**Hand-over after the visit to the oceanographic institute**

They study how much oxygen the deep seabed uses. Today a lander gives them one spot per cruise. They want a battery-powered tracked rover that works alone, moves to fresh mud and measures again. They will order one vehicle a year, and the first has to be on a cruise next season.

**The work**
- Depth to 6000 m, water at 2 °C, soft mud.
- Four weeks on one set of batteries, with a new site every two days, 10 m further on.
- Two measuring chambers, each enclosing at least 600 cm² of mud. They go at least 40 mm in, are sealed and gently stirred, and can be watched by camera. The mud under them must be untouched.
- Chambers carried at least 200 mm clear of the mud on the move.
- Up to 10 kg of guest instruments on each chamber, made weightless in water by their owners.
- No more than 1 kPa on the mud while driving. At least 5 cm/s when asked.

**Getting it back**
- No tether. It must rise by itself with at least 35 kg of lift.
- Two independent ways to start the ascent, one of them with the main supply dead.
- It must not let anything fall while people stand round it on deck.

**The ship**
- Deck space 3.0 × 2.0 m. The crane takes 1300 kg at this reach.
- Lifted at one point, on a soft line of 30 mm, with 2 g in a swell.
- The crew steady it by hand and with ropes, and it will touch the ship's side.

**Money**

They have 600,000 euros per vehicle, without the scientific instruments. There is no budget for tooling that only pays in series. Batteries are replaced every cruise, so their price counts too.

The designer's answer:

## What the depth and the mud dictate

At 6000 m the pressure is 6000 × 1028 × 9.81 = 60.5 MPa. Anything closed and dry must bear that; everything else should flood or be filled with oil. Polyethylene becomes about 1% smaller from pressure and cold, so long plastic pieces need room to move.

The rover must be light on the mud, yet heavy enough to drive and to push chambers in. I aim for about 53 kg in water.

## Untouched mud decides the layout

Between tracks 460 wide and 860 apart, 400 mm remain. A chamber with a cutting ring of 309 would stand 45 mm from pressed mud, and two would have to stand in line, where the ballast hangs. So both chambers go in front, side by side, their rings 305 mm ahead of the tracks. The price is leverage: the weight in water acts an estimated 476 mm ahead of the drive axle and the chambers push 1720 ahead of it, so the front lifts at 520 N × 476 / 1720 = 144 N of push.

| Question | Chosen | Rejected, and why |
|---|---|---|
| Frame | Polyethylene bulkheads on titanium tubes | Aluminium plates: 10 kg weigh 6.2 kg in the sea and need 9.6 kg of foam |
| Track motor housing | Acetal, oil-filled | Dry grade 2 titanium: with a safety of 1.5 a 100 bore needs a 36 mm wall, 25 kg of tube, and the shaft needs a seal against 600 bar |
| Motor position | Across the track's rear, with a toothed belt | In the wheel: the unit is 518 long, and the hangers leave 514 |
| Chamber lift | Trapezoidal screw | Ball screw: runs back, so needs a brake for two days |
| Cells | 240 alkaline D cells | Lithium: lasts longer than four weeks ask, at a higher price every cruise |

## A frame that is allowed to shrink

Two 25 mm bulkheads carry six long tubes of 65 × 3.5. Between inner and outer tubes, 600 apart, the bulkheads shrink by 6 mm. Each axle is therefore pinned at its inner hanger and slides in the outer one.

For the crane, 1154 kg with guests at 2 g is 22.6 kN. The lifting tube spans 505 between its yokes: 22,600 × 505 / 4 / 18,250 mm³ = 156 MPa with an 8 mm wall. The 3.5 wall would reach 289, above grade 2's 275. One bush and four sliding blocks press each bulkhead with 22,600 / 6000 mm² = 3.8 MPa.

The deck beams flood through their plugs; shut, they would implode at a few hundred metres.

## Floating level

Foam of 367 kg at 625 kg/m³ lifts 367 × (1028/625 − 1) = 237 kg. Most sits high. The battery sphere at the rear left would overload that track, so three wheels hold foam cores, the largest under the battery. The left track still carries an estimated 58%.

## Two dry spheres

Electronics and cells each get a sphere of 430 bore and 15 wall. Its stress is 1.5 × 60.5 × 230³ / (230³ − 215³) = 495 MPa, and an estimated 535 at port and rim. Ti-6Al-4V yields at 830 or more. Grade 2 would yield at 275/495 × 6000 = 3300 m. All four halves are turned to one shape from open-die forged blanks; ports, threads and a seal groove make tops and bottoms. Pressing would need dies for only four halves a year, tooling that the brief rules out.

## Turning the tracks

Even if the mud held the heavier track with its whole share of the weight, the wheel needs 520 × 0.58 × 0.225 = 68 N m. Friction in two wheels' bushes adds about 33. The gearhead gives 120 N m; through 28:84 teeth, less losses, that is 340.

The drum drives the track by friction. Springs hold each run at 1490 N at depth. At a friction of 0.3 the drum passes 1490 × 1.57 × 0.22 = 510 N m ahead, but only 1490 × 0.61 × 0.22 = 200 astern. Both exceed the need.

The belt pulls 340 / 0.187 = 1820 N. A ball bearing and a plain bush carry the shaft on both sides of its pulley. The pulleys are titanium, so they keep the belt's pitch at depth. Full speed is 18°/s, or 7 cm/s.

## Pressing, sealing and stirring

A 2 N m motor on a 4 mm lead at 21% efficiency gives about 650 N; carriage and guest weigh 238 N in air. The screw holds without current. Glass-fibre uprights guide the carriage. Its guests are clamped to a bracket that reaches outboard, as valves, stirrer and optode fill the lid. Each clear acrylic lid carries three valves, worked by one pump against springs, and a stirrer.

## Letting go, but only at sea

The 112 kg of steel hangs on a hook beside its pivot. Two levers reduce 1099 N to 1099 × 45/113 × 22.5/235.5 = 42 N at the burn wires. Either wire frees it: the computer fires one, the modem the other from its own cells. The modem's lead runs straight to its wire; if both leads passed through the junction box, one leak there could silence both. A pin locks the hook on deck and is drawn by lanyard once the rover hangs in the water.

## Power, cables and oil

Twelve strings, each with fuse and diode, feed a 30 V bus. Between readings the relays cut drives, lifts, pumps and cameras; the sleeping computer, the modem and the stirrers stay on. Outside cables end in plugs, and a junction box splits the trunks. Four spring-loaded compensators keep the oil of drives, lifts and junction box 0.3 bar above the sea; each stirrer's can has a small bladder. Slack loops follow each carriage through its stroke.

## Making one a year

| Pieces | Material | Process and what it asks |
|---|---|---|
| Bulkheads, bumpers, hangers, discs | HDPE | Routed plate; edge holes in a jig |
| Frame tubes, axles | Titanium grade 2 | Sawn and drilled; a slot milled in each axle |
| Yokes, brackets, levers | Titanium grade 2 | Laser-cut, so flat |
| Sphere halves | Ti-6Al-4V | Turned all over from open-die forged blanks, so without ribs or draft |
| Drive shafts | Ti-6Al-4V | Turned, hexagon milled |
| Beams, uprights, guests' brackets | Glass-fibre phenolic laminate | Sawn from pultruded sections and plate |
| Drive housings, valves, bushes | Acetal | Turned or sawn, bored |
| Lids, chamber tubes | Acrylic | Routed or sawn |
| Guard cage | Stainless 316 | Laser-cut, welded, painted |
| Ballast | Mild steel | Laser-cut plates, stacked |

Foam, motors, belts, connectors, compensators and instruments are bought.

## Building and reaching it again

Bulkheads, release, tubes and beams come first, then foam blocks and spheres, then wheels and tracks. Each drive enters from outboard, its bare shaft through the belt; pulley and bracket follow from inboard, and jack screws tension the belt. Floats, lifts and harness follow. A new drive belt needs the axle drawn.

## Against the brief

| Target | Verdict |
|---|---|
| 6000 m | To be tested: each sphere at 750 bar, and the four dry domes that hold the motor drivers at 700, as the feedthroughs in two of them are rated for no more |
| Four weeks | To be tested: 2880 Wh × 0.8 / 2.85 W = 808 h, or 33.7 days, on an estimated draw that includes driving to a new site every two days |
| 600 cm² | Met: 674 |
| 40 mm into untouched mud | To be tested: the lower limit switch stops the ring about 45 below the lugs' tips, 60 into the mud once they have sunk in, and the sediment switch's pad touches at 45; with a wand 25 mm longer it would stop the lift at 20. Only 144 N of push is available: the force that a ring needs in soft mud must be measured, and if it is more, the rover needs more drop weight, within the 1 kPa |
| 200 mm clear | Met: 275 above the lugs' tips, 260 once the lugs have sunk in; the upper limit switch stops it at about 605 |
| Sealed, stirred, watched | To be tested |
| 10 kg guests | To be tested: the lift has force enough, 238 N against 650, and each carriage has a bracket for them |
| 1 kPa driving | To be tested: about 0.8 under the rear of the left track |
| 5 cm/s | Met: 7 at 30 V, and about 7 × 24/30 = 5.6 from spent cells |
| 35 kg of lift | To be tested: 97 − 53 = 44 kg upward, after tank weighing. Not shown is that this frees both chambers from the mud when the supply is dead and springs keep their valves shut: that pull must be measured, and if it is more, the valves must open without current |
| Two ways up, one without main supply | Missed: the modem's wire works with the main supply dead and has a lead of its own, but both wires free the same hook, and if that jams neither helps. To be worked out are a second hook on the frame beside the first, with its own deck pin, and a sling that carries the weight between the two and slips out of its eye when either hook opens |
| Nothing falls on deck | Met with the pin in: at 2 g the hook presses it with 2 × 1099 × 45/37 = 2670 N, 27 MPa across the two sheared sections of its 8 mm |
| 3.0 × 2.0 m | Met: 2.6 × 1.7 |
| 1300 kg | Met: 1134, or 1154 with guests |
| One-point lift, 2 g | To be tested: tube and bulkheads hold; proof-lift the rest |
| Handling by crew, ship's side | Rope loops: met, one of 14 mm rope at each corner. A gloved grip in the hand holds, and knocks against the hull: to be tested. In the bumpers, 34 mm from the edge, the hull could crush fingers, so these have rope holes only. The four holds are in the bulkheads, 50 mm wide for gloves. Their grips lie 110 mm inboard of the bumpers' edge, and 40 mm deep in a notch for when the rover tilts against the hull |
| 600,000 euros | Not costed; alkaline cells, stock sections, routed plate and one shape for all sphere halves serve it. Turning the halves from forged blanks works against it, as it takes more titanium and hours than pressing, but it needs no dies |
| On a cruise next season | Not shown: delivery times of forged blanks, foam and connectors must be asked, and set against the sailing date |

Trade-offs I accept: weak traction astern, a left-heavy stance, and drive brackets whose M12 screws take an estimated 5.5 kN in plastic that holds 8.9.

The model that follows doesn't have the second hook, its pin and the sling yet. It must have them, and the whole vehicle must be costed, before release.

design.py (build123d, millimetres) builds the pieces and their assembly, and ends with product, the parts list, where each made piece names the folder of its shop programs. Part 1 of 5:

FILE: design.py
"""A tracked crawler for 6000 m that measures the oxygen uptake of the seabed.

X is forward from the drive axle, Y is left, Z is up from the tips of the track lugs.
"""
import math
from contextlib import contextmanager
from functools import partial

from build123d import *


# ---- Frame
TUBE_D, TUBE_WALL, LIFTING_WALL, TUBE_PLAY = 65, 3.5, 8, 0.4
TUBE_Z, OUTER_Y, INNER_Y = 340, 715, 115
UPPER_Y, UPPER_Z, LIFTING_Z = 166, 1315, 1420
TAIL_X, LONG_TUBE, INNER_TUBE = -385, 2440, 1850
PLATE = 25
REAR_X, FRONT_X = 238, 708  # rear faces of the two bulkheads
BULKHEAD_W, BULKHEAD_LOW, BULKHEAD_TOP = 1560, 190, 1240
HOLD_Z, HOLD_L, HOLD_W, HOLD_BAR, HOLD_NOTCH = 740, 180, 50, 24, 40  # hand holds; the notch keeps the ship's side off a hand
FLANGE_D, FLANGE_T, FLANGE_HUB, FLANGE_L, FLANGE_R, FLANGE_PIN = 125, 10, 78, 50, 52, 35
COLLAR_L = 45
PIN_HOLE, CORE_PLAY, TUBE_CORE_L = 8.2, 0.2, 200
YOKE_T, YOKE_BOLT_Z, YOKE_BOLT_Y = 10, 1180, (-200, -100, 0, 100, 200)
YOKE_BUSH_D, YOKE_BLOCK_W, YOKE_SLOT, SEAT_PLAY, LINE_GAP = 20, 25, 42, 0.4, 70
BEAM, BEAM_WALL, BEAM_R, BEAM_Y = 50, 5, 6, (280, 600)
DECK_Z, DECK_X, DECK_L, TOP_BEAM_Z = 505, -140, 1300, 1160
TOP_BEAM_OVER = 6
CLEAT, CLEAT_W, CLEAT_T, CLEAT_HOLE, CLEAT_BOLT, CLEAT_BUSH_D, CORE_L = 50, 40, 5, 24, 35, 25, 50
FLOOD_D, FLOOD_AT = 7, 12.5  # through the deck beams' cores
PAD_L, PAD_T, PAD_BOLT = 216, 10, 85
PAD_BELLY = 20  # between the beams
GUARD_T, GUARD_X = 6, (-145, 1116)
BUTTON_D, BUTTON_FLANGE, BUTTON_T, GUARD_SLIDE, GUARD_PLAY = 20, 30, 3, 8, 0.6
CABLE_PORT_Y, CABLE_PORT_Z, CABLE_PORT_D = 440, 610, 70
BUMPER_W, BUMPER_T, BUMPER_Z, BUMPER_DEPTH, BUMPER_BAR, BUMPER_WING = 1700, 30, 270, 380, 160, 180
NOSE_X, STERN_X = 2130, -470
BUMPER_BOLTS, ROPE_HOLES, ROPE_Y = (150, 310), (120, 290), 800  # from the bumper's outer edge, and the last from the middle
BUMPER_HOLES = ((133, 130, 20),)  # from the outer edge, from the middle, diameter
SADDLE_L, SADDLE_W, SADDLE_H = 280, 50, 17

# ---- Tracks
WHEELBASE, WHEEL_D, TRACK_W, TRACK_Y = 1020, 440, 460, 430
BELT_T, LUG_H, LUG_W, LUGS = 5, 15, 12, 20
AXLE_Z = WHEEL_D / 2 + BELT_T + LUG_H
AXLE_D, AXLE_WALL = 55, 5
AXLE_PLAY, AXLE_SLOT = 0.8, (-9, 3)  # in its hangers; the outer screw's travel, inward and outward
DRUM_WALL, DISC_T, DISC_SPIGOT, DISC_SCREWS, DISC_SCREW_R, HUB_R = 22, 12, 8, 8, 207, 90
RIM_LIP, LIP_T, TRACK_PLAY, VENT_W, VENT_R = 10, 6, 2, 12, (135, 200)
KNURL_MODULE, KNURL_TEETH = 2, 218
BUSH_D, BUSH_FLANGE, BUSH_PRESS = 70, 90, 0.1
HANGER_W, HANGER_T, HANGER_TOP, HANGER_BOLT = 150, 86, 155, 50
HANGER_PLATE_T, HANGER_PLATE_SPAN, HANGER_PLATE_SCREW = 5, (-45, 75), (38, 33)  # from the tube's axis
TUBE_SLIDE, BUSH_PLAY = 1.6, 0.7  # at 6000 m and 2 C polyethylene is 1% smaller, and acetal 0.55%
TENSION_TRAVEL, TENSION_SLOT, TENSION_PIN_L = 12, 30, 85
SCALE_L, SCALE_W, SCALE_T, SCALE_UP, SCALE_SCREW = 126, 28, 3, 22, 55
SPRING_D, SPRING_WIRE, SPRING_COILS, SPRING_FITTED, SPRING_FREE = 86, 10, 4, 90, 126
SHOE_W, SHOE_T, SHOE_L, SHOE_Z, SKIRT_H, SKIRT_SCREW_Z = 420, 15, 710, 21, 90, 75
SHOE_SCREWS = (-135, 135)
BRUSH_X, BRUSH_SCREW, FENDER_ARM, TRACK_CLEAR = -310, 150, 50, 4

# ---- Track drives: 400 W motor, 308:1 gearhead, 14M belt 28:84
MOTOR_X, MOTOR_Z = -240, 513
TOOTH_PITCH, PITCH_LINE, PINION_TEETH, PULLEY_TEETH, PULLEY_W, DRIVE_BELT_W = 14, 1.4, 28, 84, 32, 30
PINION_GROOVE, PULLEY_GROOVE = (6.32, 4.86, 7.1, 1.47), (6.35, 4.67, 8.9, 1.53)  # ISO 13050 H14M: depth, root radius, flank angle, tip radius
PULLEY_WEB, PULLEY_POCKET_D, PULLEY_WINDOW_R, PULLEY_WINDOW_D = 8, 344, 127, 80
BELT_GUIDE_R, BELT_GUIDE_T, BELT_SET, JACK_Y, JACK_Z = 66, 2, 8, 17, 385
HOUSING_D, HOUSING_RAW, HOUSING_BORE, HOUSING_SCREW_R, HOUSING_SPIGOT = 150, 96, 100, 63, 15
NOSE_Y, NOSE_L, BARREL_L, CAP_L = 205, 60, 365, 25
NOSE_FLANGE_R, NOSE_FLANGE_T, NOSE_GRIP, NOSE_SINK_D = 95, 25, 15, 13
GEARHEAD_FLANGE_T, NOSE_PILOT, DOWEL_D, DOWEL_L, DOWEL_R, OIL_WAY_D, OIL_WAY_R, OIL_WAY_AT = 10, 48, 10, 30, 38, 3.5, 44.5, 22
GEARHEAD_D, GEARHEAD_L, GEARHEAD_SCREW_R, GEARHEAD_SHAFT, GEARHEAD_PILOT = 81, 135, 32.5, 19, 50
DRIVE_MOTOR_L, LIFT_MOTOR_L, STIRRER_MOTOR_L = 313, 108, 66  # with their gearheads
SHAFT_D, SHAFT_HEX, SHAFT_END, SHAFT_SHOULDER, SHAFT_SOCKET, SOCKET_DEPTH = 25, 21, 20, 31, 38, 29
CIRCLIP_D, CIRCLIP_T, CIRCLIP_PLAY = 19, 1.2, 0.1  # DIN 471 for a 20 mm shaft
KEY, GEARHEAD_KEY_L, GEARHEAD_SHAFT_L = 6, 28, 33  # DIN 6885 A
BEARING_W, BEARING_AT, PILOT_L = 12, 33, 4
BRACKET_T, MOUNT_L, MOUNT_W, MOUNT_LOW, MOUNT_TOP, MOUNT_SCREW, MOUNT_SCREW_Z = 8, 220, 60, 360, 430, 45, 408
MOUNT_SCREW_D, MOUNT_SCREW_L, MOUNT_THREAD_L = 12, 45, 40  # they take the belt's moment into the plastic mount
STRUT_D, STRUT_R, STRUT_ANGLES = 22, 82, (-75, -25, 25, 75)
DOME_D, DOME_BORE, DOME_FLANGE, DOME_FLANGE_T, DOME_SCREW_R, DRIVER_BASE_T, DRIVER_SPIGOT, FEED_D = 76, 48, 104, 4, 45, 8, 16, 32
DOME_CROWN, FEED_L, FEED_HEAD = 6, 14, 6

# ---- Buoyancy
BLOCK_L, BLOCK_W, BLOCK_T, BLOCK_R, BLOCK_BOLT = 610, 305, 150, 10, 200
BLOCK_FACE_Y, SIDE_BLOCK_Z, CENTRE_BLOCK_Z, BLOCK_GAP = 765, 1000, 853, 45
TOP_BLOCK_L, TOP_BLOCK_X, TAIL_BLOCK_X = 560, 473, -405
BAY_BLOCK_L, BAY_BLOCK_Z, BAY_BLOCK_BOLT = 380, 965, 130
TRIM_D, SMALL_TRIM_D, TRIM_PLAY = 385, 265, 0.8
FLOAT_L, FLOAT_D, FLOAT_END, FLOAT_NOSE, FLOAT_X = 500, 328, 166, 18, (1105, 1830)
FLOAT_BORE, FLOAT_RELIEF, FLOAT_STOP_D, FLOAT_STOP_L = 69, 96, 90, 40
GRIP_X, GRIP_L, GRIP_BORE, GRIP_T, GRIP_SEAT_L, GRIP_SEAT_D = 170, 25, 64, 5, 38, 73  # a float's rubber liners
FLOAT_SHIM, FLOAT_MOUTH, FLOAT_FUNNEL, FLOAT_BOLT, FLOAT_SEAT, FLOAT_POCKET = 8, 124, 50, (137, 105), 62, 52

# ---- Pressure spheres
SPHERE_BORE, SPHERE_WALL, SPHERE_Y, SPHERE_Z, SPHERE_GAP = 430, 15, 480, 887, 270
POLE_D, POLE_OUT, POLE_IN, POLE_BORE, SPHERE_FILLET = 145, 236, 200, 40, 4
POLE_BLEND = 120  # inside
RIM_D, RIM_T, RIM_SCREWS, RIM_SCREW_R, SEAL_R = 500, 12, 12, 242, 232
BAND_D, BAND_LIP, BAND_SLEEVE_D = 524, 6, 10
NECK_AF, NECK_SCREW_R, NECK_PORT_Z = 136, 58, 38
NECK_SEAL_SCREWS, NECK_SINK_D, NECK_SINK = (90, 210, 330), 15, 9
RACK_ROD_R, SHELF_D, SHELF_T, SHELVES = 34, 356, 6, 4
STEADY_D, EDGE_PADS, EDGE_PAD_L, EDGE_PAD_LEG, EDGE_PAD_WALL = 416, 6, 60, 10, 2
CELL_D, CELL_L = 34.2, 61.5  # IEC R20 (D) cell
PACK_END, PACK_PLAY, CUSHION_T = 1, 2, 3  # straps and insulation on each end of the cells; room over a pack, and the foam in it
BOARD_L, BOARD_W, BOARD_T, BOARD_HOLES, BOARD_Y, STANDOFF = 160, 100, 1.6, (148, 88), 103, 8
RELAY_INLET, RELAY_INPUTS, RELAY_SERIAL = (72, -18), (-50, 41), (-22, 39)  # the relay board's plugs
BUS_OUTLETS, MAIN_FUSE_AT = ((0, 38), (30, 39), (50, 39)), (-6, 20)  # on the diode board
POWER_LEAD_D = 5  # behind the 35 A fuse, in both spheres
STAY_D, STAY_Y, STAY_FOOT_Z, TAB_W, TAB_T, TAB_EYE = 18, 742, 548, 44, 4, 7.5
BOX_L, BOX_W, BOX_H, BOX_WALL, BOX_FLOOR, BOX_LID, BOX_PORTS = 170, 150, 62, 16, 28, 12, (-42, -14, 14, 42)
BOX_REAR_PORTS, BOX_SIDE_PORTS, STRIP_X, STRIP_W, STRIP_SCREW = (-42, 14, 42), (-52, 38, -22), 22, 24, 48

# ---- Chamber lifts
CROSS_X, CROSS_W = 1420, 940
LOWER_CROSS_Z, UPPER_CROSS_Z = (165, 450), (1010, 1390)
LIFT_Y, UPRIGHT, UPRIGHT_WALL, UPRIGHT_GAP, TOWER_Z, TOWER_H = 338, 75, 8, 115, 175, 990
TOWER_BOLT_Y, TOWER_HOLES, LIMIT_AT = 108, (15, 115, 255), (60, 80)  # from the lower and the upper end
MAGNET_L = 16
LIFT_X = CROSS_X + PLATE + UPRIGHT / 2
LEAD, LEAD_D, JOURNAL, NUT_FLANGE, NUT_BOSS = 4, 16, 10, 8, 20
THRUST_D, THRUST_FLANGE, THRUST_T, END_PLAY, SCREW_TAIL, SCREW_FLOAT = 14, 22, 4, 0.15, 16, 5
END_BLOCK_T, SLIDER_T, SLIDER_Z, SLIDER_SCREW, SLIDE_PLAY = 30, 50, (530, 730), 22, 0.5
CARRIAGE_W, CARRIAGE_T, CARRIAGE_Z, SLIDE_W, SLIDE_T, SLIDE_Y, SLIDE_SCREW_Z = 200, 12, (435, 790), 36, 25, 80, (465, 605)
GUEST_L, GUEST_H, GUEST_T, GUEST_ROOT, GUEST_Z, GUEST_SCREW = 180, 122, 10, 18, 535, 49
GUEST_HOLES, GUEST_ROW = (60, 100, 140), 40
CAN_D, CAN_RAW, CAN_BORE, CAN_BASE, CAN_SPIGOT, CAN_SCREW_R, CAN_PLUG, CAN_PORT = 65, 47, 50, 18, 20, 26, 10, 35
CAN_RELIEF_D, CAN_RELIEF_L = 52, 10  # in each mouth
LIFT_CAN_L, STIRRER_CAN_L, SMALL_MOTOR_D, SMALL_MOTOR_R, LIFT_SHAFT_L = 160, 115, 42, 17.5, 20
DRIVER_Y, DRIVER_Z = 400, 1205
CHAMBER_X, CHAMBER_D, CHAMBER_WALL, CHAMBER_DEPTH, RING_Z = 1720, 305, 6, 210, 275
RING_H, RING_T, RING_LAP, LID_D, LID_T, LID_SPIGOT, BOND_GAP = 50, 2, 30, 314, 20, 4, 0.2
LID_Z = RING_Z + CHAMBER_DEPTH + LID_SPIGOT  # where the lid lies on the tube
LID_TOP = LID_Z + LID_T - LID_SPIGOT
GUSSET_T, GUSSET_Y, GUSSET_H, GUSSET_NOSE, GUSSET_SCREW_X, GUSSET_SCREW_Z = 12, 48, 235, 80, (-100, 50), (635, 695)
VALVE_AT = ((0, -102, 0), (102, 0, 90), (0, 102, 0))  # x, y and the heading of its ports
VALVE_D, VALVE_H, VALVE_BORE, VALVE_CAP, VALVE_PORT, VALVE_SCREW_R, VALVE_LIFT = 70, 75, 46, 25, 32, 29, 16
VALVE_WEB, VALVE_HOSE_Z, PISTON_Z, PISTON_T, STEM_D, POPPET_T, CAP_POCKET = (24, 32), 39, 48, 10, 10, 8, 19
OPTODE_AT, FEELER_AT = (-90, -88), (-118, -130)
PADDLE_L, PADDLE_D, HUB_D, HUB_L, HUB_Z = 230, 10, 30, 56, 422

# ---- Instruments
CLAMP_BORE, CLAMP_D, CLAMP_T, CLAMP_OFF, CLAMP_EAR, SLIT = 115, 145, 30, 75, 22, 6
MODEM_Y, MODEM_CLAMP_Z, MODEM_PLUG = 540, (720, 1100), 28  # the last from its axis to its burn wire's plug
REAR_COMPENSATORS = ((-545, 713), (-262, 870))  # y and z of their clamps
CAGE_X, CAGE_R, CAGE_ROD, CAGE_H, CAGE_T, CAGE_SCREW_Y, MAST_D, MAST_H = 1510, 160, 10, 350, 6, 45, 16, 425
CAGE_HUB_D, CAGE_HUB_H = 45, 35
METER_D, METER_RING_D, METER_RING_H, METER_SCREW_R, METER_CLAMP_AT = 85, 120, 42, 51, 255
BEACON_Y, BEACON_D, HOLDER, HOLDER_Z, HOLDER_SOCKET = -530, 46, (78, 72, 230), 1270, 105
HOLDER_SCREWS = ((0, 20), (-11, 95), (11, 95))  # from its middle and its top
STRAP_W, STRAP_L, STRAP_T, STRAP_END, STRAP_Z = 60, 252, 10, 16, (1180, 1218, 1300, 1360)
LAMP_X, LAMP_CLAMP_X, LAMP_CLAMP_T, LAMP_BAR_T, LAMP_TILT = 1483, (1363, 1558), 30, 10, 30
LAMP_REACH, LAMP_DROP, LAMP_SCREW_DROP = 62, 50, 59  # from the tube's axis, before it is tilted
FOOT_T = 6
TIE_W, TIE_T, LAMP_CABLE_D, LAMP_TIE_X, VALVE_TIE_Z = 4.8, 1.2, 9, (1140, 1260), 62

# ---- Ballast release, X from its own middle
WEIGHT_L, WEIGHT_W, WEIGHT_T, WEIGHT_PLATES, WEIGHT_Z, WEIGHT_BOLT = 440, 320, 20, 5, 175, 140
EYE_W, EYE_T, EYE_TOP, EYE_PLAY, HOOK_TOE_Z = 70, 15, 487, 6, 450
LINER_W, LINER_T, LINER_LEG, LINER_SCREW = 36, 12, 16, 13
CHEEK_T, CHEEK_Z, LEVER_T, POST_W, POST_T, POST_BOLT_Z, POST_SCREW_Z = 6, (420, 600), 12, 30, 14, (440, 580), (470, 550)
HOOK_PIVOT, HOOK_TAIL, HOOK_OPEN, TRIP_Z, TRIP_L, TRIP_OPEN = (-45, 475), 118, 40, 522, 245, 90
PIVOT_D, PIVOT_PLAY, SAFETY_D, SAFETY_PULL, SAFETY_Z = 12, 0.3, 8, 29, 438
GUIDE_Y, GUIDE_H, GUIDE_EYE, GUIDE_FLARE, GUIDE_SCREW, PULL_RING_R = (-90, -690), 50, 25, 5, 14, 9
BURN_AT = (55, 500)

# ---- Worked out from the above
BAY = FRONT_X - REAR_X - PLATE
BAY_X = FRONT_X - BAY / 2
DECK_TOP = DECK_Z + BEAM
PAD_X = (REAR_X - SPHERE_GAP, FRONT_X + PLATE + SPHERE_GAP)
BULKHEAD_FACES = ((REAR_X, -1), (REAR_X + PLATE, 1), (FRONT_X, -1), (FRONT_X + PLATE, 1))  # and the way that each looks
CLEAT_X = tuple(x + k * CLEAT_HOLE for x, k in BULKHEAD_FACES)
DECK_BOLT_X = (*(x + k * PAD_BOLT for x in PAD_X for k in (-1, 1)), *CLEAT_X)
DECK_Y = sum(BEAM_Y) / 2
NECK_H = SPHERE_Z - POLE_OUT - DECK_TOP - PAD_T
PACK_H = CELL_L + 2 * PACK_END
SHELF_PITCH = SHELF_T + PACK_H + PACK_PLAY
RACK_LOW = -((SHELVES - 1) * SHELF_PITCH + SHELF_T) / 2
PINION_R = PINION_TEETH * TOOTH_PITCH / math.tau - PITCH_LINE
PULLEY_R = PULLEY_TEETH * TOOTH_PITCH / math.tau - PITCH_LINE
BELT_HEADING = math.degrees(math.atan2(MOTOR_Z - AXLE_Z, MOTOR_X))
WHEEL_W = TRACK_W + 2 * (TRACK_PLAY + LIP_T)
WHEEL_IN, WHEEL_OUT = TRACK_Y - WHEEL_W / 2, TRACK_Y + WHEEL_W / 2
TORQUE_Y = INNER_Y + MOUNT_W / 2
GEARHEAD_AT = NOSE_L + HOUSING_SPIGOT + GEARHEAD_FLANGE_T
LIFT_DOWN = TOWER_Z + END_BLOCK_T - SLIDER_Z[0]
LIFT_UP = TOWER_Z + TOWER_H - END_BLOCK_T - SLIDER_Z[1] - SLIDER_T - NUT_BOSS
CARRIAGE_X = LIFT_X + UPRIGHT / 2 + SLIDE_PLAY + SLIDE_T
TENSION_PIN_X = WHEELBASE + TENSION_SLOT / 2 - TENSION_TRAVEL
TRIP_PIVOT = (POST_W - BAY / 2 + 12, TRIP_Z)
STAY_SCREW = (-RIM_SCREW_R * math.sin(math.radians(15)), -RIM_SCREW_R * math.cos(math.radians(15)))
STAY_RUN = SPHERE_GAP + STAY_SCREW[0] - TAB_T
STAY_RISE = SPHERE_Z - RIM_T - TAB_T - STAY_FOOT_Z
STAY_ANGLE = math.degrees(math.atan2(STAY_RISE, STAY_RUN))
STAY_L = math.hypot(STAY_RUN, STAY_RISE)

# ---- Metric fasteners
PITCH = {3: 0.5, 4: 0.7, 5: 0.8, 6: 1, 8: 1.25, 10: 1.5, 12: 1.75, 16: 1.5}
CLEAR = {3: 3.4, 4: 4.5, 5: 5.5, 6: 6.6, 8: 9, 10: 11, 12: 13.5}
CAP_HEAD = {3: (5.5, 2.5), 4: (7, 3), 5: (8.5, 4), 6: (10, 5), 8: (13, 6), 10: (16, 8), 12: (18, 10)}  # head, key
NUT = {6: (10, 5.2, 7), 8: (13, 6.8, 9.2), 10: (16, 8.4, 11.4), 12: (18, 10.8, 14.4)}  # flats, thread, height
WASHER = {"M6": (6.4, 12, 1.6), "M6 wide": (6.4, 18, 1.6), "M8": (8.4, 16, 1.6), "M8 wide": (8.4, 24, 2), "M10": (10.5, 20, 2), "M10 wide": (10.5, 30, 2.5)}  # bore, outside, thickness
HEX_HEAD = {6: (10, 4), 8: (13, 5.3)}  # flats, height
LEAD_IN = 1.5  # into a bore, for an O-ring
SPOT_D, SPOT_DEPTH = 20, 2  # the sealing face of a port

X, Y, Z = Vector(1, 0, 0), Vector(0, 1, 0), Vector(0, 0, 1)
UP = (Align.CENTER, Align.CENTER, Align.MIN)
DOWN = (Align.CENTER, Align.CENTER, Align.MAX)
CUT = Mode.SUBTRACT
SIDES = {"right": -1, "left": 1}
QUARTERS = (45, 135, 225, 315)
THIRDS = (30, 150, 270)
SPOT_FACE = Pos(0, 0, -SPOT_DEPTH)


# ---------------------------------------------------------------- Features

def at(point, way=Z, across=None):
    """A place whose Z points along way."""
    way = Vector(way)
    return Plane(point, across or (X if abs(way.X) < 0.5 else Z.cross(way)), way).location


def polar(radius, angles):
    return [(radius * math.cos(math.radians(a)), radius * math.sin(math.radians(a))) for a in angles]


def evenly(count, first=0):
    return [first + 360 * k / count for k in range(count)]


def top(points, z):
    return [at((x, y, z)) for x, y in points]


def under(points, z=0):
    return [at((x, y, z), -Z) for x, y in points]


def around(radius, angles, z):
    return [at((x, y, z), (x, y, 0), Z) for x, y in polar(radius, angles)]


def pair(x, y):
    return [(x, y), (-x, -y)]


def corners(x, y):
    return [(i * x, j * y) for i in (-1, 1) for j in (-1, 1)]


def drill(spots, d, depth):
    with Locations(*spots):
        Cylinder(d / 2, depth, align=DOWN, mode=CUT)


def tap(spots, d, depth):
    """A blind thread, with its core hole three pitches deeper."""
    drill(spots, d, depth)
    drill(spots, d - PITCH[d], depth + 3 * PITCH[d])


def countersink(spots, d, depth):
    """For ISO 10642 screws."""
    drill(spots, CLEAR[d], depth)
    with Locations(*spots):
        Cone(d / 2, 1.12 * d, 0.62 * d, align=DOWN, mode=CUT)


def hose_port(spots, depth):
    """M10x1 in a round wall, spot-faced for the fitting's O-ring."""
    drill(spots, SPOT_D, SPOT_DEPTH)
    drill(spots, 10, depth)


def spin(*profile):
    """Revolves a profile of (radius, z) about Z."""
    with BuildSketch(Plane.XZ, mode=Mode.PRIVATE) as section:
        Polygon(*profile, align=None)
    revolve(section.sketch, Axis.Z)


def groove(d, z, cord, squeeze=0.2):
    """Profile points, going up, of an O-ring's groove on diameter d."""
    half, root = 0.7 * cord, d / 2 - (1 - squeeze) * cord
    return [(d / 2, z - half), (root, z - half), (root, z + half), (d / 2, z + half)]


def pipe(d, wall, length):
    Cylinder(d / 2, length, align=UP)
    Cylinder(d / 2 - wall, length, align=UP, mode=CUT)


def sealed_tube(d, raw, seat, depth, length, relief=None):
    """A tube with a bored seat and a lead-in for an O-ring at each end. A relief, given by diameter and depth, has a second lead-in behind it."""
    slope, mouth = math.tan(math.radians(30)), relief[0] if relief else seat
    inner_lead = [(seat / 2, relief[1] + (mouth - seat) / 2 / slope), (mouth / 2, relief[1])] if relief else []
    end = [(raw / 2, depth), (seat / 2, depth), *inner_lead, (mouth / 2, LEAD_IN), (mouth / 2 + LEAD_IN * slope, 0), (d / 2, 0)]
    spin(*end, *[(r, length - z) for r, z in reversed(end)])


def pin_thread(spots, plain, depth):
    """For an M8 screw whose tip pins a tube: clear for its shank, then threaded through."""
    drill(spots, CLEAR[8], plain)
    drill(spots, 8, depth)


def tangents(a, ra, b, rb):
    """The four corners of a band round two circles."""
    heading = math.degrees(math.atan2(b[1] - a[1], b[0] - a[0]))
    spread = math.degrees(math.acos((ra - rb) / math.dist(a, b)))
    ends = ((a, ra, -1), (b, rb, -1), (b, rb, 1), (a, ra, 1))
    return [tuple(c + v for c, v in zip(centre, polar(r, [heading + k * spread])[0])) for centre, r, k in ends]


def band(a, ra, b, rb, mode=Mode.ADD):
    """Two circles and what lies between them."""
    Polygon(*tangents(a, ra, b, rb), align=None, mode=mode)
    for centre, r in ((a, ra), (b, rb)):
        with Locations(centre):
            Circle(r, mode=mode)


def flange_screws(y, z):
    return [(y + u, z + v) for u, v in polar(FLANGE_R, THIRDS)]


def tube_seats(centres, thickness):
    """A bore for each tube, and the screws of its flange."""
    drill(top(centres, thickness), TUBE_D + TUBE_PLAY, thickness)
    drill(top([p for c in centres for p in flange_screws(*c)], thickness), CLEAR[8], thickness)


# ---------------------------------------------------------------- Frame

def bulkhead(front):
    """Drawn in the vehicle's Y and Z. The upper run of each track passes through it."""
    window_low, window_w = AXLE_Z + WHEEL_D / 2 - 15, TRACK_W + 2 * TRACK_CLEAR
    with BuildPart() as plate:
        with BuildSketch() as outline:
            with Locations((0, BULKHEAD_LOW)):
                Rectangle(BULKHEAD_W, BULKHEAD_TOP - BULKHEAD_LOW, align=(Align.CENTER, Align.MIN))
            fillet(outline.vertices().group_by(Axis.Y)[-1], 130)
            fillet(outline.vertices().group_by(Axis.Y)[0], 80)
            with Locations(*[(s * TRACK_Y, SHOE_Z + SHOE_T) for s in (-1, 1)]):
                Rectangle(SHOE_W, BULKHEAD_LOW, align=(Align.CENTER, Align.MIN))
            fillet([v for v in outline.vertices() if abs(v.Y - BULKHEAD_LOW) < 0.1 and abs(abs(abs(v.X) - TRACK_Y) - SHOE_W / 2) < 0.1], 30)
            for s in (-1, 1):
                with Locations((s * TRACK_Y, window_low)):
                    RectangleRounded(window_w, DECK_Z - window_low, 8, align=(Align.CENTER, Align.MIN), mode=CUT)
                with Locations((s * TRACK_Y, AXLE_Z + 10)):
                    RectangleRounded(300, 240, 50, mode=CUT)
                with Locations(*[(s * y, DECK_Z + 15) for y in BEAM_Y]):
                    RectangleRounded(BEAM + 0.4, BEAM + 20.4, BEAM_R, mode=CUT)
                with Locations(*[(s * y, TOP_BEAM_Z + BEAM / 2) for y in BEAM_Y]):
                    RectangleRounded(BEAM + 0.4, BEAM + 0.4, BEAM_R, mode=CUT)
                with Locations((s * BULKHEAD_W / 2, HOLD_Z)):
                    RectangleRounded(2 * HOLD_NOTCH, HOLD_L, 20, mode=CUT)
                with Locations((s * (BULKHEAD_W / 2 - HOLD_NOTCH - HOLD_BAR - HOLD_W / 2), HOLD_Z)):
                    RectangleRounded(HOLD_W, HOLD_L, 20, mode=CUT)
            with Locations(*[(y, YOKE_BOLT_Z) for y in YOKE_BOLT_Y if y]):
                RectangleRounded(YOKE_SLOT, YOKE_BUSH_D + SEAT_PLAY, 6, mode=CUT)
        extrude(amount=PLATE)
        tube_seats([(s * y, TUBE_Z) for s in (-1, 1) for y in (INNER_Y, OUTER_Y)], PLATE)
        drill(top([(s * CABLE_PORT_Y, CABLE_PORT_Z) for s in (-1, 1)], PLATE), CABLE_PORT_D, PLATE)
        blocks = [(s * (BLOCK_FACE_Y - BLOCK_L / 2) + k * BLOCK_BOLT, SIDE_BLOCK_Z) for s, k in corners(1, 1)]
        blocks += [(0, z) for k in (-1, 1) for z in (CENTRE_BLOCK_Z + k * BLOCK_BOLT, BAY_BLOCK_Z + k * BAY_BLOCK_BOLT)]
        drill(top(blocks, PLATE), CLEAR[10], PLATE)
        drill(top([(0, YOKE_BOLT_Z)], PLATE), YOKE_BUSH_D + SEAT_PLAY, PLATE)
        drill(top([(0, z) for z in POST_SCREW_Z], PLATE), CLEAR[8], PLATE)
        drill(top([(s * y, DECK_TOP + CLEAT_BOLT) for s in (-1, 1) for y in BEAM_Y], PLATE), CLEAT_BUSH_D + SEAT_PLAY, PLATE)
        stay_y = SPHERE_Y - STAY_SCREW[1]
        drill(top([(-stay_y if front else stay_y, STAY_FOOT_Z)], PLATE), 6, PLATE)
        if front:
            countersink(under([(MODEM_Y + k * TOWER_BOLT_Y, z) for k in (-1, 1) for z in MODEM_CLAMP_Z]), 8, PLATE)
        else:
            (ya, za), (yb, zb) = REAR_COMPENSATORS
            countersink(top([p for k in (-TOWER_BOLT_Y, TOWER_BOLT_Y) for p in ((ya, za + k), (yb + k, zb))], PLATE), 8, PLATE)
            drill(top([(BEACON_Y, z) for z in STRAP_Z[:2]], PLATE), CLEAR[10], PLATE)
            drill(top(GUIDE_SCREW_AT, PLATE), CLEAR[8], PLATE)
        for s in (-1, 1):
            for y in BEAM_Y:
                drill([at((s * y, BULKHEAD_TOP, PLATE / 2), Y)], 8, BULKHEAD_TOP - TOP_BEAM_Z - 10)
            tap([at((s * TRACK_Y + k * SHOE_W / 2, SKIRT_SCREW_Z, PLATE / 2), k * X) for k in (-1, 1)], 8, 24)
    return plate.part


def make_rear_bulkhead():
    return bulkhead(False)


def make_front_bulkhead():
    return bulkhead(True)


def frame_tube(length, upright=(), level=(), pinned=()):
    """Lies along Z from the tail, Y up. Holes are given by the vehicle's X."""
    r = TUBE_D / 2
    pipe(TUBE_D, TUBE_WALL, length)
    for stations, way, d, depth in ((upright, Y, CLEAR[8], TUBE_D), (level, X, CLEAR[8], TUBE_D), (pinned, Y, PIN_HOLE, r)):
        if stations:
            drill([at(way * r + Z * (x - TAIL_X), way) for x in stations], d, depth)


LOWER_PINS = (REAR_X + PLATE + FLANGE_PIN, FRONT_X - FLANGE_PIN)
UPPER_PINS = (REAR_X + FLANGE_PIN, FRONT_X + PLATE - FLANGE_PIN)
COLLAR_PIN = CROSS_X - COLLAR_L / 2
STERN_BOLTS = tuple(STERN_X + b for b in BUMPER_BOLTS)
NOSE_BOLTS = tuple(NOSE_X - b for b in BUMPER_BOLTS)


def make_outer_tube():
    with BuildPart() as tube:
        frame_tube(LONG_TUBE, STERN_BOLTS + NOSE_BOLTS + LOWER_PINS, (-HANGER_BOLT, HANGER_BOLT))
        drill([at((TUBE_D / 2, 0, TENSION_PIN_X - TAIL_X), X)], 8, TUBE_D)
    return tube.part


def make_inner_tube():
    with BuildPart() as tube:
        frame_tube(INNER_TUBE, STERN_BOLTS + LOWER_PINS, (-HANGER_BOLT, HANGER_BOLT), [COLLAR_PIN])
        drill([at((TUBE_D / 2, 0, TENSION_PIN_X - TAIL_X), X)], 8, TUBE_D)
    return tube.part


def make_upper_tube():
    with BuildPart() as tube:
        frame_tube(LONG_TUBE, UPPER_PINS, [TAIL_BLOCK_X + BLOCK_T / 2], [COLLAR_PIN])
        drill([at((TUBE_D / 2, 0, FLOAT_X[1] - TAIL_X), X)], 8, TUBE_D)
    return tube.part


def make_tube_core():
    # Takes the clamp load of a drive mount's bolts inside a tube, and lets it flood
    d = TUBE_D - 2 * TUBE_WALL - 2 * CORE_PLAY
    with BuildPart() as core:
        Cylinder(d / 2, TUBE_CORE_L)
        Cylinder(8, TUBE_CORE_L, mode=CUT)
        drill([at((0, d / 2, k * SADDLE_BOLT), Y) for k in (-1, 1)], CLEAR[8], d)
    return core.part


LIFTING_X = REAR_X - 2 * YOKE_T
LIFTING_L = BAY + 2 * PLATE + 4 * YOKE_T
LINE_PINS = tuple(BAY_X + k * (LINE_GAP / 2 + FLANGE_PIN) for k in (-1, 1))


def make_lifting_tube():
    with BuildPart() as tube:
        pipe(TUBE_D, LIFTING_WALL, LIFTING_L)
        drill([at((0, TUBE_D / 2, x - LIFTING_X), Y) for x in UPPER_PINS], CLEAR[8], TUBE_D)
        drill([at((TUBE_D / 2, 0, x - LIFTING_X), X) for x in LINE_PINS], CLEAR[8], TUBE_D)  # level, where the tube is not stressed
    return tube.part


def make_tube_flange():
    bore, hub = (TUBE_D + TUBE_PLAY) / 2, FLANGE_HUB / 2
    with BuildPart() as flange:
        spin((bore + 1, 0), (FLANGE_D / 2, 0), (FLANGE_D / 2, FLANGE_T - 1), (FLANGE_D / 2 - 1, FLANGE_T), (hub, FLANGE_T),
             (hub, FLANGE_L - 1), (hub - 1, FLANGE_L), (bore + 1, FLANGE_L), (bore, FLANGE_L - 1), (bore, 1))
        drill(under(polar(FLANGE_R, THIRDS)), 8, FLANGE_T)
        drill(around(hub, [90], FLANGE_PIN), CLEAR[8], FLANGE_HUB)
    return flange.part


def make_tube_collar():
    bore, r = (TUBE_D + TUBE_PLAY) / 2, FLANGE_D / 2
    with BuildPart() as collar:
        spin((bore + 1, 0), (r, 0), (r, COLLAR_L - 4), (r - 4, COLLAR_L), (bore + 1, COLLAR_L), (bore, COLLAR_L - 1), (bore, 1))
        tap(under(polar(FLANGE_R, THIRDS)), 8, 24)
        pin_thread(around(r, [90], COLLAR_L / 2), 12, 40)
    return collar.part


def make_yoke():
    """Ties the upper tubes and the lifting tube to a bulkhead."""
    r, low = FLANGE_D / 2 + 4, YOKE_BOLT_Z - 25
    with BuildPart() as yoke:
        with BuildSketch() as outline:
            with Locations((0, low)):
                Rectangle(2 * (UPPER_Y + r), UPPER_Z - low, align=(Align.CENTER, Align.MIN))
            fillet(outline.vertices().group_by(Axis.Y)[0], 30)
            for s in (-1, 1):
                band((s * UPPER_Y, UPPER_Z), r, (0, LIFTING_Z), r)
            Polygon((-UPPER_Y, UPPER_Z), (UPPER_Y, UPPER_Z), (0, LIFTING_Z), align=None)
        extrude(amount=YOKE_T)
        tube_seats([(-UPPER_Y, UPPER_Z), (UPPER_Y, UPPER_Z), (0, LIFTING_Z)], YOKE_T)
        drill(top([(y, YOKE_BOLT_Z) for y in YOKE_BOLT_Y], YOKE_T), CLEAR[10], YOKE_T)
    return yoke.part


def make_yoke_bush():
    # Centres a yoke on its bulkhead
    return sleeve(YOKE_BUSH_D, (YOKE_BUSH_D - CLEAR[10]) / 2, PLATE)


def make_yoke_block():
    # Four slide in each bulkhead, whose slots have 2.5 of room for the 2 that it shrinks under the yoke.
    # Lifted at 2 g, the rover bears on blocks and bushes with 3.7 MPa
    with BuildPart() as block:
        Box(YOKE_BLOCK_W, YOKE_BUSH_D, PLATE, align=UP)
        drill(top([(0, 0)], PLATE), CLEAR[10], PLATE)
    return block.part


def box_beam(length):
    with BuildSketch(mode=Mode.PRIVATE) as section:
        RectangleRounded(BEAM, BEAM, BEAM_R)
        RectangleRounded(BEAM - 2 * BEAM_WALL, BEAM - 2 * BEAM_WALL, BEAM_R - BEAM_WALL, mode=CUT)
    extrude(section.sketch, length)


CORE = BEAM - 2 * BEAM_WALL - 2 * CORE_PLAY


def on_beam(stations, start, height=BEAM):
    return [at((0, height / 2, x - start), Y) for x in stations]


def beam_core(hole, flooded=False):
    # A plug of the beam's own material takes one bolt's clamp load inside it
    with BuildPart() as core:
        with BuildSketch():
            RectangleRounded(CORE, CORE, 2)
        extrude(amount=CORE_L / 2, both=True)
        drill(on_beam([0], 0, CORE), hole, CORE)
        if flooded:  # the sea fills the rooms between the plugs by the low hole, and their air leaves by the high one
            drill(top(pair(FLOOD_AT, FLOOD_AT), CORE_L / 2), FLOOD_D, CORE_L)
    return core.part


def make_deck_beam():
    with BuildPart() as beam:
        box_beam(DECK_L)
        drill(on_beam(DECK_BOLT_X, DECK_X), CLEAR[8], BEAM)
        drill(on_beam([BAY_X], DECK_X), CLEAR[10], BEAM / 2)
    return beam.part


def make_deck_core():
    return beam_core(CLEAR[8], flooded=True)


def make_threaded_core():
    return beam_core(10, flooded=True)


TOP_BEAM_X = REAR_X - TOP_BEAM_OVER
TOP_BEAM_L = BAY + 2 * (PLATE + TOP_BEAM_OVER)
TOP_BEAM_PINS = (REAR_X + PLATE / 2, FRONT_X + PLATE / 2)


def make_top_beam():
    with BuildPart() as beam:
        box_beam(TOP_BEAM_L)
        drill(on_beam(TOP_BEAM_PINS, TOP_BEAM_X), PIN_HOLE, BEAM / 2)
        drill(on_beam([TOP_BLOCK_X], TOP_BEAM_X), CLEAR[10], BEAM)
    return beam.part


def make_top_core():
    return beam_core(CLEAR[10])


def make_deck_cleat():
    """One on each face of a bulkhead; a beam hangs from the pair."""
    with BuildPart() as cleat:
        with BuildSketch():
            Polygon((0, 0), (CLEAT, 0), (CLEAT, CLEAT_T), (CLEAT_T, CLEAT_T), (CLEAT_T, CLEAT), (0, CLEAT), align=None)
        extrude(amount=CLEAT_W / 2, both=True)
        drill([at((CLEAT_HOLE, 0, 0), -Y)], CLEAR[8], CLEAT_T)
        drill([at((0, CLEAT_BOLT, 0), -X)], CLEAR[10], CLEAT_T)
    return cleat.part


def make_cleat_bush():
    # A through bolt clamps it between two cleats. Under the battery it presses the bulkhead with 3.5 MPa at 2 g
    return sleeve(CLEAT_BUSH_D, (CLEAT_BUSH_D - CLEAR[10]) / 2, PLATE)


def make_deck_pad():
    """White plate across two deck beams, thick between them; it carries a sphere or the junction box."""
    half = (BEAM_Y[1] - BEAM_Y[0]) / 2
    with BuildPart() as pad:
        with BuildSketch():
            RectangleRounded(PAD_L, 2 * half + BEAM, 8)
        extrude(amount=PAD_T)
        Box(PAD_L, 2 * half - BEAM - 2, PAD_BELLY, align=DOWN)
        drill(top(corners(PAD_BOLT, half), PAD_T), CLEAR[8], PAD_T)
        drill(top([(x, y + SPHERE_Y - DECK_Y) for x, y in polar(NECK_SCREW_R, THIRDS)], PAD_T), CLEAR[10], PAD_T + PAD_BELLY)
    return pad.part


def make_track_guard():
    """Smooth sheet over the upper run. It lies on the flanges of the buttons: one pair locates it, and it shrinks along the slots of the others."""
    holes, located = [(x, y - DECK_Y) for x in DECK_BOLT_X for y in BEAM_Y], FRONT_X - CLEAT_HOLE
    with BuildPart() as guard:
        with BuildSketch():
            with Locations((sum(GUARD_X) / 2, 0)):
                RectangleRounded(GUARD_X[1] - GUARD_X[0], TRACK_W - 40, 20)
        extrude(amount=GUARD_T)
        for d, depth in ((BUTTON_D, GUARD_T), (BUTTON_FLANGE, BUTTON_T + 0.2)):
            with BuildSketch():
                with Locations(*[p for p in holes if p[0] != located]):
                    SlotCenterToCenter(2 * GUARD_SLIDE, d + GUARD_PLAY)
                with Locations(*[p for p in holes if p[0] == located]):
                    Circle((d + GUARD_PLAY) / 2)
            extrude(amount=depth, mode=CUT)
    return guard.part


def make_guard_button():
    # Takes the head of a deck bolt and bears on the beam, so that the guard is no part of the joint
    with BuildPart() as button:
        Cylinder(BUTTON_FLANGE / 2, BUTTON_T, align=UP)
        Cylinder(BUTTON_D / 2, GUARD_T, align=UP)
        countersink(under([(0, 0)]), 8, GUARD_T)
    return button.part


def corner_holes(side):
    """A bumper's bolts, and the rope holes of its corner."""
    drill(top([(x, side * OUTER_Y) for x in BUMPER_BOLTS], BUMPER_T), CLEAR[8], BUMPER_T)
    drill(top([(x, side * ROPE_Y) for x in ROPE_HOLES], BUMPER_T), 24, BUMPER_T)


def make_front_bumper():
    """X runs inward from its outer edge."""
    half = BUMPER_W / 2
    with BuildPart() as plate:
        with BuildSketch() as outline:
            Rectangle(BUMPER_DEPTH, BUMPER_W, align=(Align.MIN, Align.CENTER))
            with Locations((BUMPER_BAR, 0)):
                Rectangle(BUMPER_DEPTH, BUMPER_W - 2 * BUMPER_WING, align=(Align.MIN, Align.CENTER), mode=CUT)
            fillet([v for v in outline.vertices() if abs(v.Y) < half - 1], 40)
            fillet([v for v in outline.vertices() if abs(v.Y) > half - 1], 70)
            for x, y, d in BUMPER_HOLES:
                with Locations((x, -y), (x, y)):
                    Circle(d / 2, mode=CUT)
        extrude(amount=BUMPER_T)
        for s in (-1, 1):
            corner_holes(s)
    return plate.part


def make_rear_bumper():
    """For the left corner, and turned over for the right. Its arm carries the brush."""
    arm, inner = BRUSH_X - STERN_X, WHEEL_OUT + 8
    with BuildPart() as plate:
        with BuildSketch() as outline:
            with Locations((0, inner)):
                Rectangle(BUMPER_DEPTH, BUMPER_W / 2 - inner, align=Align.MIN)
            fillet(outline.vertices().group_by(Axis.Y)[-1], 70)
            fillet(outline.vertices().group_by(Axis.Y)[0], 40)
            with Locations((arm, WHEEL_IN + 5)):
                Rectangle(FENDER_ARM, WHEEL_W + 20, align=(Align.CENTER, Align.MIN))
            fillet([v for v in outline.vertices() if abs(v.X - arm) < FENDER_ARM], 15)
        extrude(amount=BUMPER_T)
        corner_holes(1)
        drill(top([(arm, TRACK_Y + k * BRUSH_SCREW) for k in (-1, 1)], BUMPER_T), CLEAR[8], BUMPER_T)
    return plate.part


SADDLE_AXIS = TUBE_Z - BUMPER_Z - BUMPER_T
SADDLE_BOLT = (BUMPER_BOLTS[1] - BUMPER_BOLTS[0]) / 2


def make_bumper_saddle():
    with BuildPart() as saddle:
        Box(SADDLE_L, SADDLE_W, SADDLE_H, align=UP)
        drill([at((SADDLE_L / 2, 0, SADDLE_AXIS), X)], TUBE_D, SADDLE_L)
        drill(top(pair(SADDLE_BOLT, 0), SADDLE_H), CLEAR[8], SADDLE_H)
    return saddle.part


# ---------------------------------------------------------------- Tracks

def hanger_block(play):
    """Round the axle; the frame tube passes along X."""
    rise = TUBE_Z - AXLE_Z
    with BuildSketch(mode=Mode.PRIVATE) as outline:
        Circle(HANGER_W / 2)
        Rectangle(HANGER_W, HANGER_TOP, align=(Align.CENTER, Align.MIN))
        fillet(outline.vertices().group_by(Axis.Y)[-1], 6)
    extrude(outline.sketch, HANGER_T / 2, both=True)
    drill(top([(0, 0)], HANGER_T / 2), AXLE_D + AXLE_PLAY, HANGER_T)
    drill([at((HANGER_W / 2, rise, 0), X)], TUBE_D + play, HANGER_W)
    pin_thread([at((0, -HANGER_W / 2, 0), -Y)], 26, HANGER_W / 2 - 15)


HANGER_FACES = [at((k * HANGER_W / 2, TUBE_Z - AXLE_Z, 0), k * X, Y) for k in (-1, 1)]


def make_drive_hanger():
    with BuildPart() as hanger:
        hanger_block(TUBE_PLAY)
        countersink(under([(k * HANGER_BOLT, TUBE_Z - AXLE_Z) for k in (-1, 1)], -HANGER_T / 2), 8, HANGER_T)
        tap([face * p for face in HANGER_FACES for p in top(pair(*HANGER_PLATE_SCREW), 0)], 6, 18)
    return hanger.part


def make_hanger_plate():
    """On each end of a drive hanger, X up; the drive's jack screw bears on the rear one."""
    low, high = HANGER_PLATE_SPAN
    with BuildPart() as plate:
        with BuildSketch():
            with Locations(((low + high) / 2, 0)):
                RectangleRounded(high - low, HANGER_T, 6)
            Circle(TUBE_D / 2 + 0.5, mode=CUT)
        extrude(amount=HANGER_PLATE_T)
        drill(top(pair(*HANGER_PLATE_SCREW), HANGER_PLATE_T), CLEAR[6], HANGER_PLATE_T)
    return plate.part


def make_idler_hanger():
    """Slides on the tube; the pin in its slot shows the track's tension against the scale."""
    rise = TUBE_Z - AXLE_Z
    with BuildPart() as hanger:
        hanger_block(TUBE_SLIDE)
        with BuildSketch(Plane.XY.offset(HANGER_T / 2)):
            with Locations((0, rise)):
                SlotCenterToCenter(TENSION_SLOT, 8.4)
        extrude(amount=-HANGER_T, mode=CUT)
        tap(top([(k * SCALE_SCREW, rise + SCALE_UP) for k in (-1, 1)], HANGER_T / 2), 4, 10)
    return hanger.part


def make_tension_scale():
    with BuildPart() as scale:
        with BuildSketch():
            RectangleRounded(SCALE_L, SCALE_W, 3)
        extrude(amount=SCALE_T)
        with BuildSketch(Plane.XY.offset(SCALE_T)):
            with Locations((0, -3)), GridLocations(15, 0, 7, 1):
                SlotOverall(16, 2.2, rotation=90)
        extrude(amount=-0.6, mode=CUT)
        drill(top(pair(SCALE_SCREW, 0), SCALE_T), CLEAR[4], SCALE_T)
    return scale.part


AXLE_L = OUTER_Y - INNER_Y + HANGER_T


def make_axle():
    """Pinned at its inner end. The outer hanger slides on it, with its screw in a slot: at depth the bulkheads draw the hangers 6 closer."""
    with BuildPart() as axle:
        pipe(AXLE_D, AXLE_WALL, AXLE_L)
        drill([at((0, -AXLE_D / 2, HANGER_T / 2), -Y)], PIN_HOLE, AXLE_D / 2)
        with BuildSketch(Plane.XZ):
            with Locations((0, AXLE_L - HANGER_T / 2 + sum(AXLE_SLOT) / 2)):
                SlotCenterToCenter(AXLE_SLOT[1] - AXLE_SLOT[0], PIN_HOLE, rotation=90)
        extrude(amount=AXLE_D / 2, mode=CUT)
    return axle.part


DRUM_L = WHEEL_W - 2 * DISC_T
DISC_SCREW_AT = polar(DISC_SCREW_R, evenly(DISC_SCREWS, 180 / DISC_SCREWS))

def make_idler_drum():
    with BuildPart() as drum:
        pipe(WHEEL_D, DRUM_WALL, DRUM_L)
        tap(top(DISC_SCREW_AT, DRUM_L) + under(DISC_SCREW_AT), 6, 22)
    return drum.part


def make_drive_drum():
    # Its straight knurl grips the wet track; too wide for the lathe, it is hobbed
    pitch_r, slope = KNURL_MODULE * KNURL_TEETH / 2, math.tan(math.radians(20))
    gap = [(pitch_r + h, math.pi * KNURL_MODULE / 4 + h * slope) for h in (-1.25 * KNURL_MODULE, 1.5 * KNURL_MODULE)]
    with BuildPart() as drum:
        with BuildSketch():
            Circle(WHEEL_D / 2)
            Circle(WHEEL_D / 2 - DRUM_WALL, mode=CUT)
            with PolarLocations(0, KNURL_TEETH, start_angle=180 / KNURL_TEETH):
                Polygon(*[(r, -half) for r, half in gap], *reversed(gap), align=None, mode=CUT)
        extrude(amount=DRUM_L)
        tap(top(DISC_SCREW_AT, DRUM_L) + under(DISC_SCREW_AT), 6, 22)
    return drum.part


def make_wheel_disc():
    """Z points into the drum. Its lip keeps the track on the wheel; the slots reach the drum's wall, to vent and drain it."""
    depth = DISC_T + DISC_SPIGOT
    with BuildPart() as disc:
        Cylinder(WHEEL_D / 2 + RIM_LIP, LIP_T, align=UP)
        Cylinder(WHEEL_D / 2, DISC_T, align=UP)
        Cylinder(WHEEL_D / 2 - DRUM_WALL - 2.5, depth, align=UP)  # clears the raw bore; the screws centre it
        with BuildSketch():
            with PolarLocations(sum(VENT_R) / 2, DISC_SCREWS):
                SlotOverall(VENT_R[1] - VENT_R[0], VENT_W)
        extrude(amount=depth, mode=CUT)
        drill(under([(0, 0)]), BUSH_D, depth)
        drill(under(polar(HUB_R, evenly(6))), 8, depth)
        countersink(under(DISC_SCREW_AT), 6, DISC_T)
    return disc.part


def wheel_bush(flange):
    """Water-lubricated, with a knurled seat; its flange takes the side thrust against the hanger."""
    bore, seat, depth = (AXLE_D + BUSH_PLAY) / 2, (BUSH_D + BUSH_PRESS) / 2, DISC_T + DISC_SPIGOT + 10
    with BuildPart() as bush:
        spin((bore + 1, -depth), (seat - 1, -depth), (seat, 2 - depth), (seat, 0), (BUSH_FLANGE / 2, 0), (BUSH_FLANGE / 2, flange - 1),
             (BUSH_FLANGE / 2 - 1, flange), (bore + 1, flange), (bore, flange - 1), (bore, 1 - depth))
    return bush.part


def make_outer_bush():
    return wheel_bush(OUTER_Y - HANGER_T / 2 - WHEEL_OUT - 0.5)


def make_inner_bush():
    return wheel_bush(WHEEL_IN - INNER_Y - HANGER_T / 2 - 0.5)


def make_track():
    """Reinforced polyurethane conveyor belting with welded lugs, spliced on the wheels."""
    r = WHEEL_D / 2 + BELT_T
    with BuildPart() as track:
        with BuildSketch():
            with Locations((WHEELBASE / 2, 0)):
                SlotCenterToCenter(WHEELBASE, 2 * r)
                SlotCenterToCenter(WHEELBASE, WHEEL_D, mode=CUT)
            half = WHEELBASE + math.pi * r
            for k in range(LUGS // 2):
                s = 45 + 2 * half * k / LUGS
                lug = Pos(min(s, WHEELBASE) - WHEELBASE / 2, 0) * Rot(Z=math.degrees(max(s - WHEELBASE, 0) / r)) * Pos(0, -r - LUG_H)
                with Locations(*[Pos(WHEELBASE / 2, 0) * Rot(Z=turn) * lug for turn in (0, 180)]):
                    Trapezoid(LUG_W - 4, LUG_H + 1, 97, align=(Align.CENTER, Align.MIN))
        extrude(amount=TRACK_W / 2, both=True)
    return track.part


def make_pressure_plate():
    # Backs the lower run
    with BuildPart() as shoe:
        with BuildSketch():
            RectangleRounded(SHOE_L, SHOE_W, 10)
        extrude(amount=SHOE_T)
        tap([at((x, s * SHOE_W / 2, SHOE_T / 2), s * Y) for x in SHOE_SCREWS for s in (-1, 1)], 6, 20)
    return shoe.part


def make_track_skirt():
    half = SHOE_L / 2
    with BuildPart() as skirt:
        with BuildSketch() as outline:
            Polygon((-half, 0), (half, 0), (half, 22), (half - 80, SKIRT_H), (80 - half, SKIRT_H), (-half, 22), align=None)
            fillet(outline.vertices().group_by(Axis.Y)[-1], 60)
        extrude(amount=SHOE_T)
        drill(top([(k * (BAY + PLATE) / 2, SKIRT_SCREW_Z - SHOE_Z) for k in (-1, 1)], SHOE_T), CLEAR[8], SHOE_T)
        drill(top([(x, SHOE_T / 2) for x in SHOE_SCREWS], SHOE_T), CLEAR[6], SHOE_T)
    return skirt.part


SPRING_X = WHEELBASE - HANGER_W / 2 - SPRING_FITTED
SPRING_SLEEVE_L = SPRING_X - FRONT_X - PLATE
TAIL_SLEEVE_L = REAR_X - YOKE_T - TAIL_BLOCK_X - 3 * BLOCK_T
SLEEVE_D, SLEEVE_WALL = 80, 7


def sleeve(d, wall, length):
    with BuildPart() as tube:
        pipe(d, wall, length)
    return tube.part


def make_spring_sleeve():
    return sleeve(SPRING_D - 2, SPRING_WIRE - 1, SPRING_SLEEVE_L)


def make_tension_spring():
    return sleeve(SPRING_D, SPRING_WIRE, SPRING_FITTED)


def make_brush():
    """Broom head; the bristles point along +X and are trimmed to the track's curve."""
    with BuildPart() as brush:
        Box(44, TRACK_W - 10, 50, align=UP)
        for z, length in ((13, 73), (37, 82)):
            with Locations(*[at((20, 24 * k, z), X) for k in range(-9, 10)]):
                Cone(5, 9, length, align=UP)
        drill(under(pair(0, BRUSH_SCREW)), 8, 25)
    return brush.part


# ---------------------------------------------------------------- Track drives

def pulley_teeth(radius, teeth, form):
    """HTD 14M: round roots, open flanks and rounded tips."""
    depth, root, angle, tip = form
    (u, v), flank = polar(root, [90 + angle])[0], polar(depth, [angle])[0]
    with BuildSketch(mode=Mode.PRIVATE) as outline:
        Circle(radius)
        with PolarLocations(radius - depth + root, teeth):
            Circle(root, mode=CUT)
            Polygon((u, -v), (u + flank[0], -v - flank[1]), (u + flank[0], v + flank[1]), (u, v), align=None, mode=CUT)
        fillet([p for p in outline.vertices() if math.hypot(p.X, p.Y) > radius - 0.01], tip)
    extrude(outline.sketch, PULLEY_W)


def make_wheel_pulley():
    """Titanium, so that it keeps the pitch of the belt's cords at depth."""
    with BuildPart() as pulley:
        pulley_teeth(PULLEY_R, PULLEY_TEETH, PULLEY_GROOVE)
        drill(top([(0, 0)], PULLEY_W), PULLEY_POCKET_D, PULLEY_W - PULLEY_WEB)
        drill(top([(0, 0)], PULLEY_WEB), BUSH_FLANGE + 0.3, PULLEY_WEB)
        drill(top(polar(PULLEY_WINDOW_R, evenly(6, 30)), PULLEY_WEB), PULLEY_WINDOW_D, PULLEY_WEB)
        drill(top(polar(HUB_R, evenly(6)), PULLEY_WEB), CLEAR[8], PULLEY_WEB)
    return pulley.part


def make_motor_pulley():
    with BuildPart() as pulley:
        pulley_teeth(PINION_R, PINION_TEETH, PINION_GROOVE)
        key_socket(SHAFT_HEX, PULLEY_W, PULLEY_W)  # 77 MPa on its flats at the gearhead's peak
    return pulley.part


def make_belt_guide():
    """A loose flange on each side of the motor pulley, between the shaft's shoulder and its retaining ring."""
    with BuildPart() as guide:
        with BuildSketch():
            Circle(BELT_GUIDE_R)
            RegularPolygon(SHAFT_HEX / 2 + 0.2, 6, major_radius=False, mode=CUT)
        extrude(amount=BELT_GUIDE_T)
    return guide.part


def make_drive_belt():
    # It pulls 1820 N at the rated torque and 2730 at the peak; the 11 teeth in mesh bear 4250. Its back; the teeth are left out
    motor = (MOTOR_X, MOTOR_Z - AXLE_Z)
    with BuildPart() as belt:
        with BuildSketch():
            band((0, 0), PULLEY_R + 4, motor, PINION_R + 4)
            band((0, 0), PULLEY_R, motor, PINION_R, CUT)
        extrude(amount=DRIVE_BELT_W / 2, both=True)
    return belt.part


def make_drive_nose():
    """X points away from the wheel. No hole leads from the oil to the sea but the shaft's."""
    # Seats for the 25 x 40 x 7 lip seal, the 6005 bearing and the gearhead flange's pilot and dowels
    r, end, spigot = HOUSING_D / 2, NOSE_L + HOUSING_SPIGOT, HOUSING_BORE - 0.3
    with BuildPart() as nose:
        spin((20.5, 0), (NOSE_FLANGE_R - 2, 0), (NOSE_FLANGE_R, 2), (NOSE_FLANGE_R, NOSE_FLANGE_T), (r, NOSE_FLANGE_T), (r, NOSE_L), (spigot / 2, NOSE_L),
             *groove(spigot, NOSE_L + 7, 3), (spigot / 2, end - 1), (spigot / 2 - 1, end),
             (NOSE_PILOT / 2 + 0.5, end), (NOSE_PILOT / 2, end - 0.5), (NOSE_PILOT / 2, end - PILOT_L - 1), (23.5, end - PILOT_L - 2.5),
             (23.5, BEARING_AT), (18.5, BEARING_AT), (18.5, 7), (20, 7), (20, 0.5))
        drill(top(polar(DOWEL_R, evenly(4)), end), DOWEL_D + 0.5, DOWEL_L - GEARHEAD_FLANGE_T + 1)
        drill(under(polar(HOUSING_SCREW_R, QUARTERS)), CLEAR[6], NOSE_L)
        drill(under(polar(HOUSING_SCREW_R, QUARTERS)), NOSE_SINK_D, NOSE_L - NOSE_GRIP)  # a short grip loses little at depth
        drill(under(polar(STRUT_R, STRUT_ANGLES)), 8, NOSE_FLANGE_T)
    return nose.part


def make_gearhead_flange():
    # Screwed to the gearhead, metal on metal, and shut in between the nose and the barrel's shoulder. Its dowels pass the peak torque
    # to the nose with 6 MPa, and need no preload. Two crossing holes lead oil to the bearing and the lip seal
    r, spigot, pilot, bore, t = HOUSING_BORE / 2 - 0.4, NOSE_PILOT / 2 - 0.05, GEARHEAD_PILOT / 2, SHAFT_SOCKET / 2 + 1, GEARHEAD_FLANGE_T
    with BuildPart() as flange:
        spin((bore, -PILOT_L), (spigot - 0.5, -PILOT_L), (spigot, 0.5 - PILOT_L), (spigot, 0), (r - 0.5, 0), (r, 0.5), (r, t),
             (pilot + 0.5, t), (pilot, t - 0.5), (pilot, t - PILOT_L - 0.5), (bore, t - PILOT_L - 0.5))
        countersink(under(polar(GEARHEAD_SCREW_R, QUARTERS)), 6, t)
        drill(top(polar(DOWEL_R, evenly(4)), t), DOWEL_D, t)
        drill(top(polar(OIL_WAY_R, [OIL_WAY_AT]), t), OIL_WAY_D, t)
        drill(around(r, [OIL_WAY_AT], 3), OIL_WAY_D, r)
    return flange.part


def make_bearing_spacer():
    # Between the bearing's outer ring and the gearhead flange's pilot
    return sleeve(46.8, 3, NOSE_L + HOUSING_SPIGOT - PILOT_L - BEARING_AT - BEARING_W)


OIL_PORT_AT, BARREL_SEAT = BARREL_L - 60, HOUSING_SPIGOT + GEARHEAD_FLANGE_T + 0.1


def make_drive_barrel():
    with BuildPart() as barrel:
        sealed_tube(HOUSING_D, HOUSING_RAW, HOUSING_BORE, BARREL_SEAT, BARREL_L)
        tap(top(polar(HOUSING_SCREW_R, QUARTERS), BARREL_L) + under(polar(HOUSING_SCREW_R, QUARTERS)), 6, 23)
        hose_port(around(HOUSING_D / 2, [0], OIL_PORT_AT), 30)
    return barrel.part
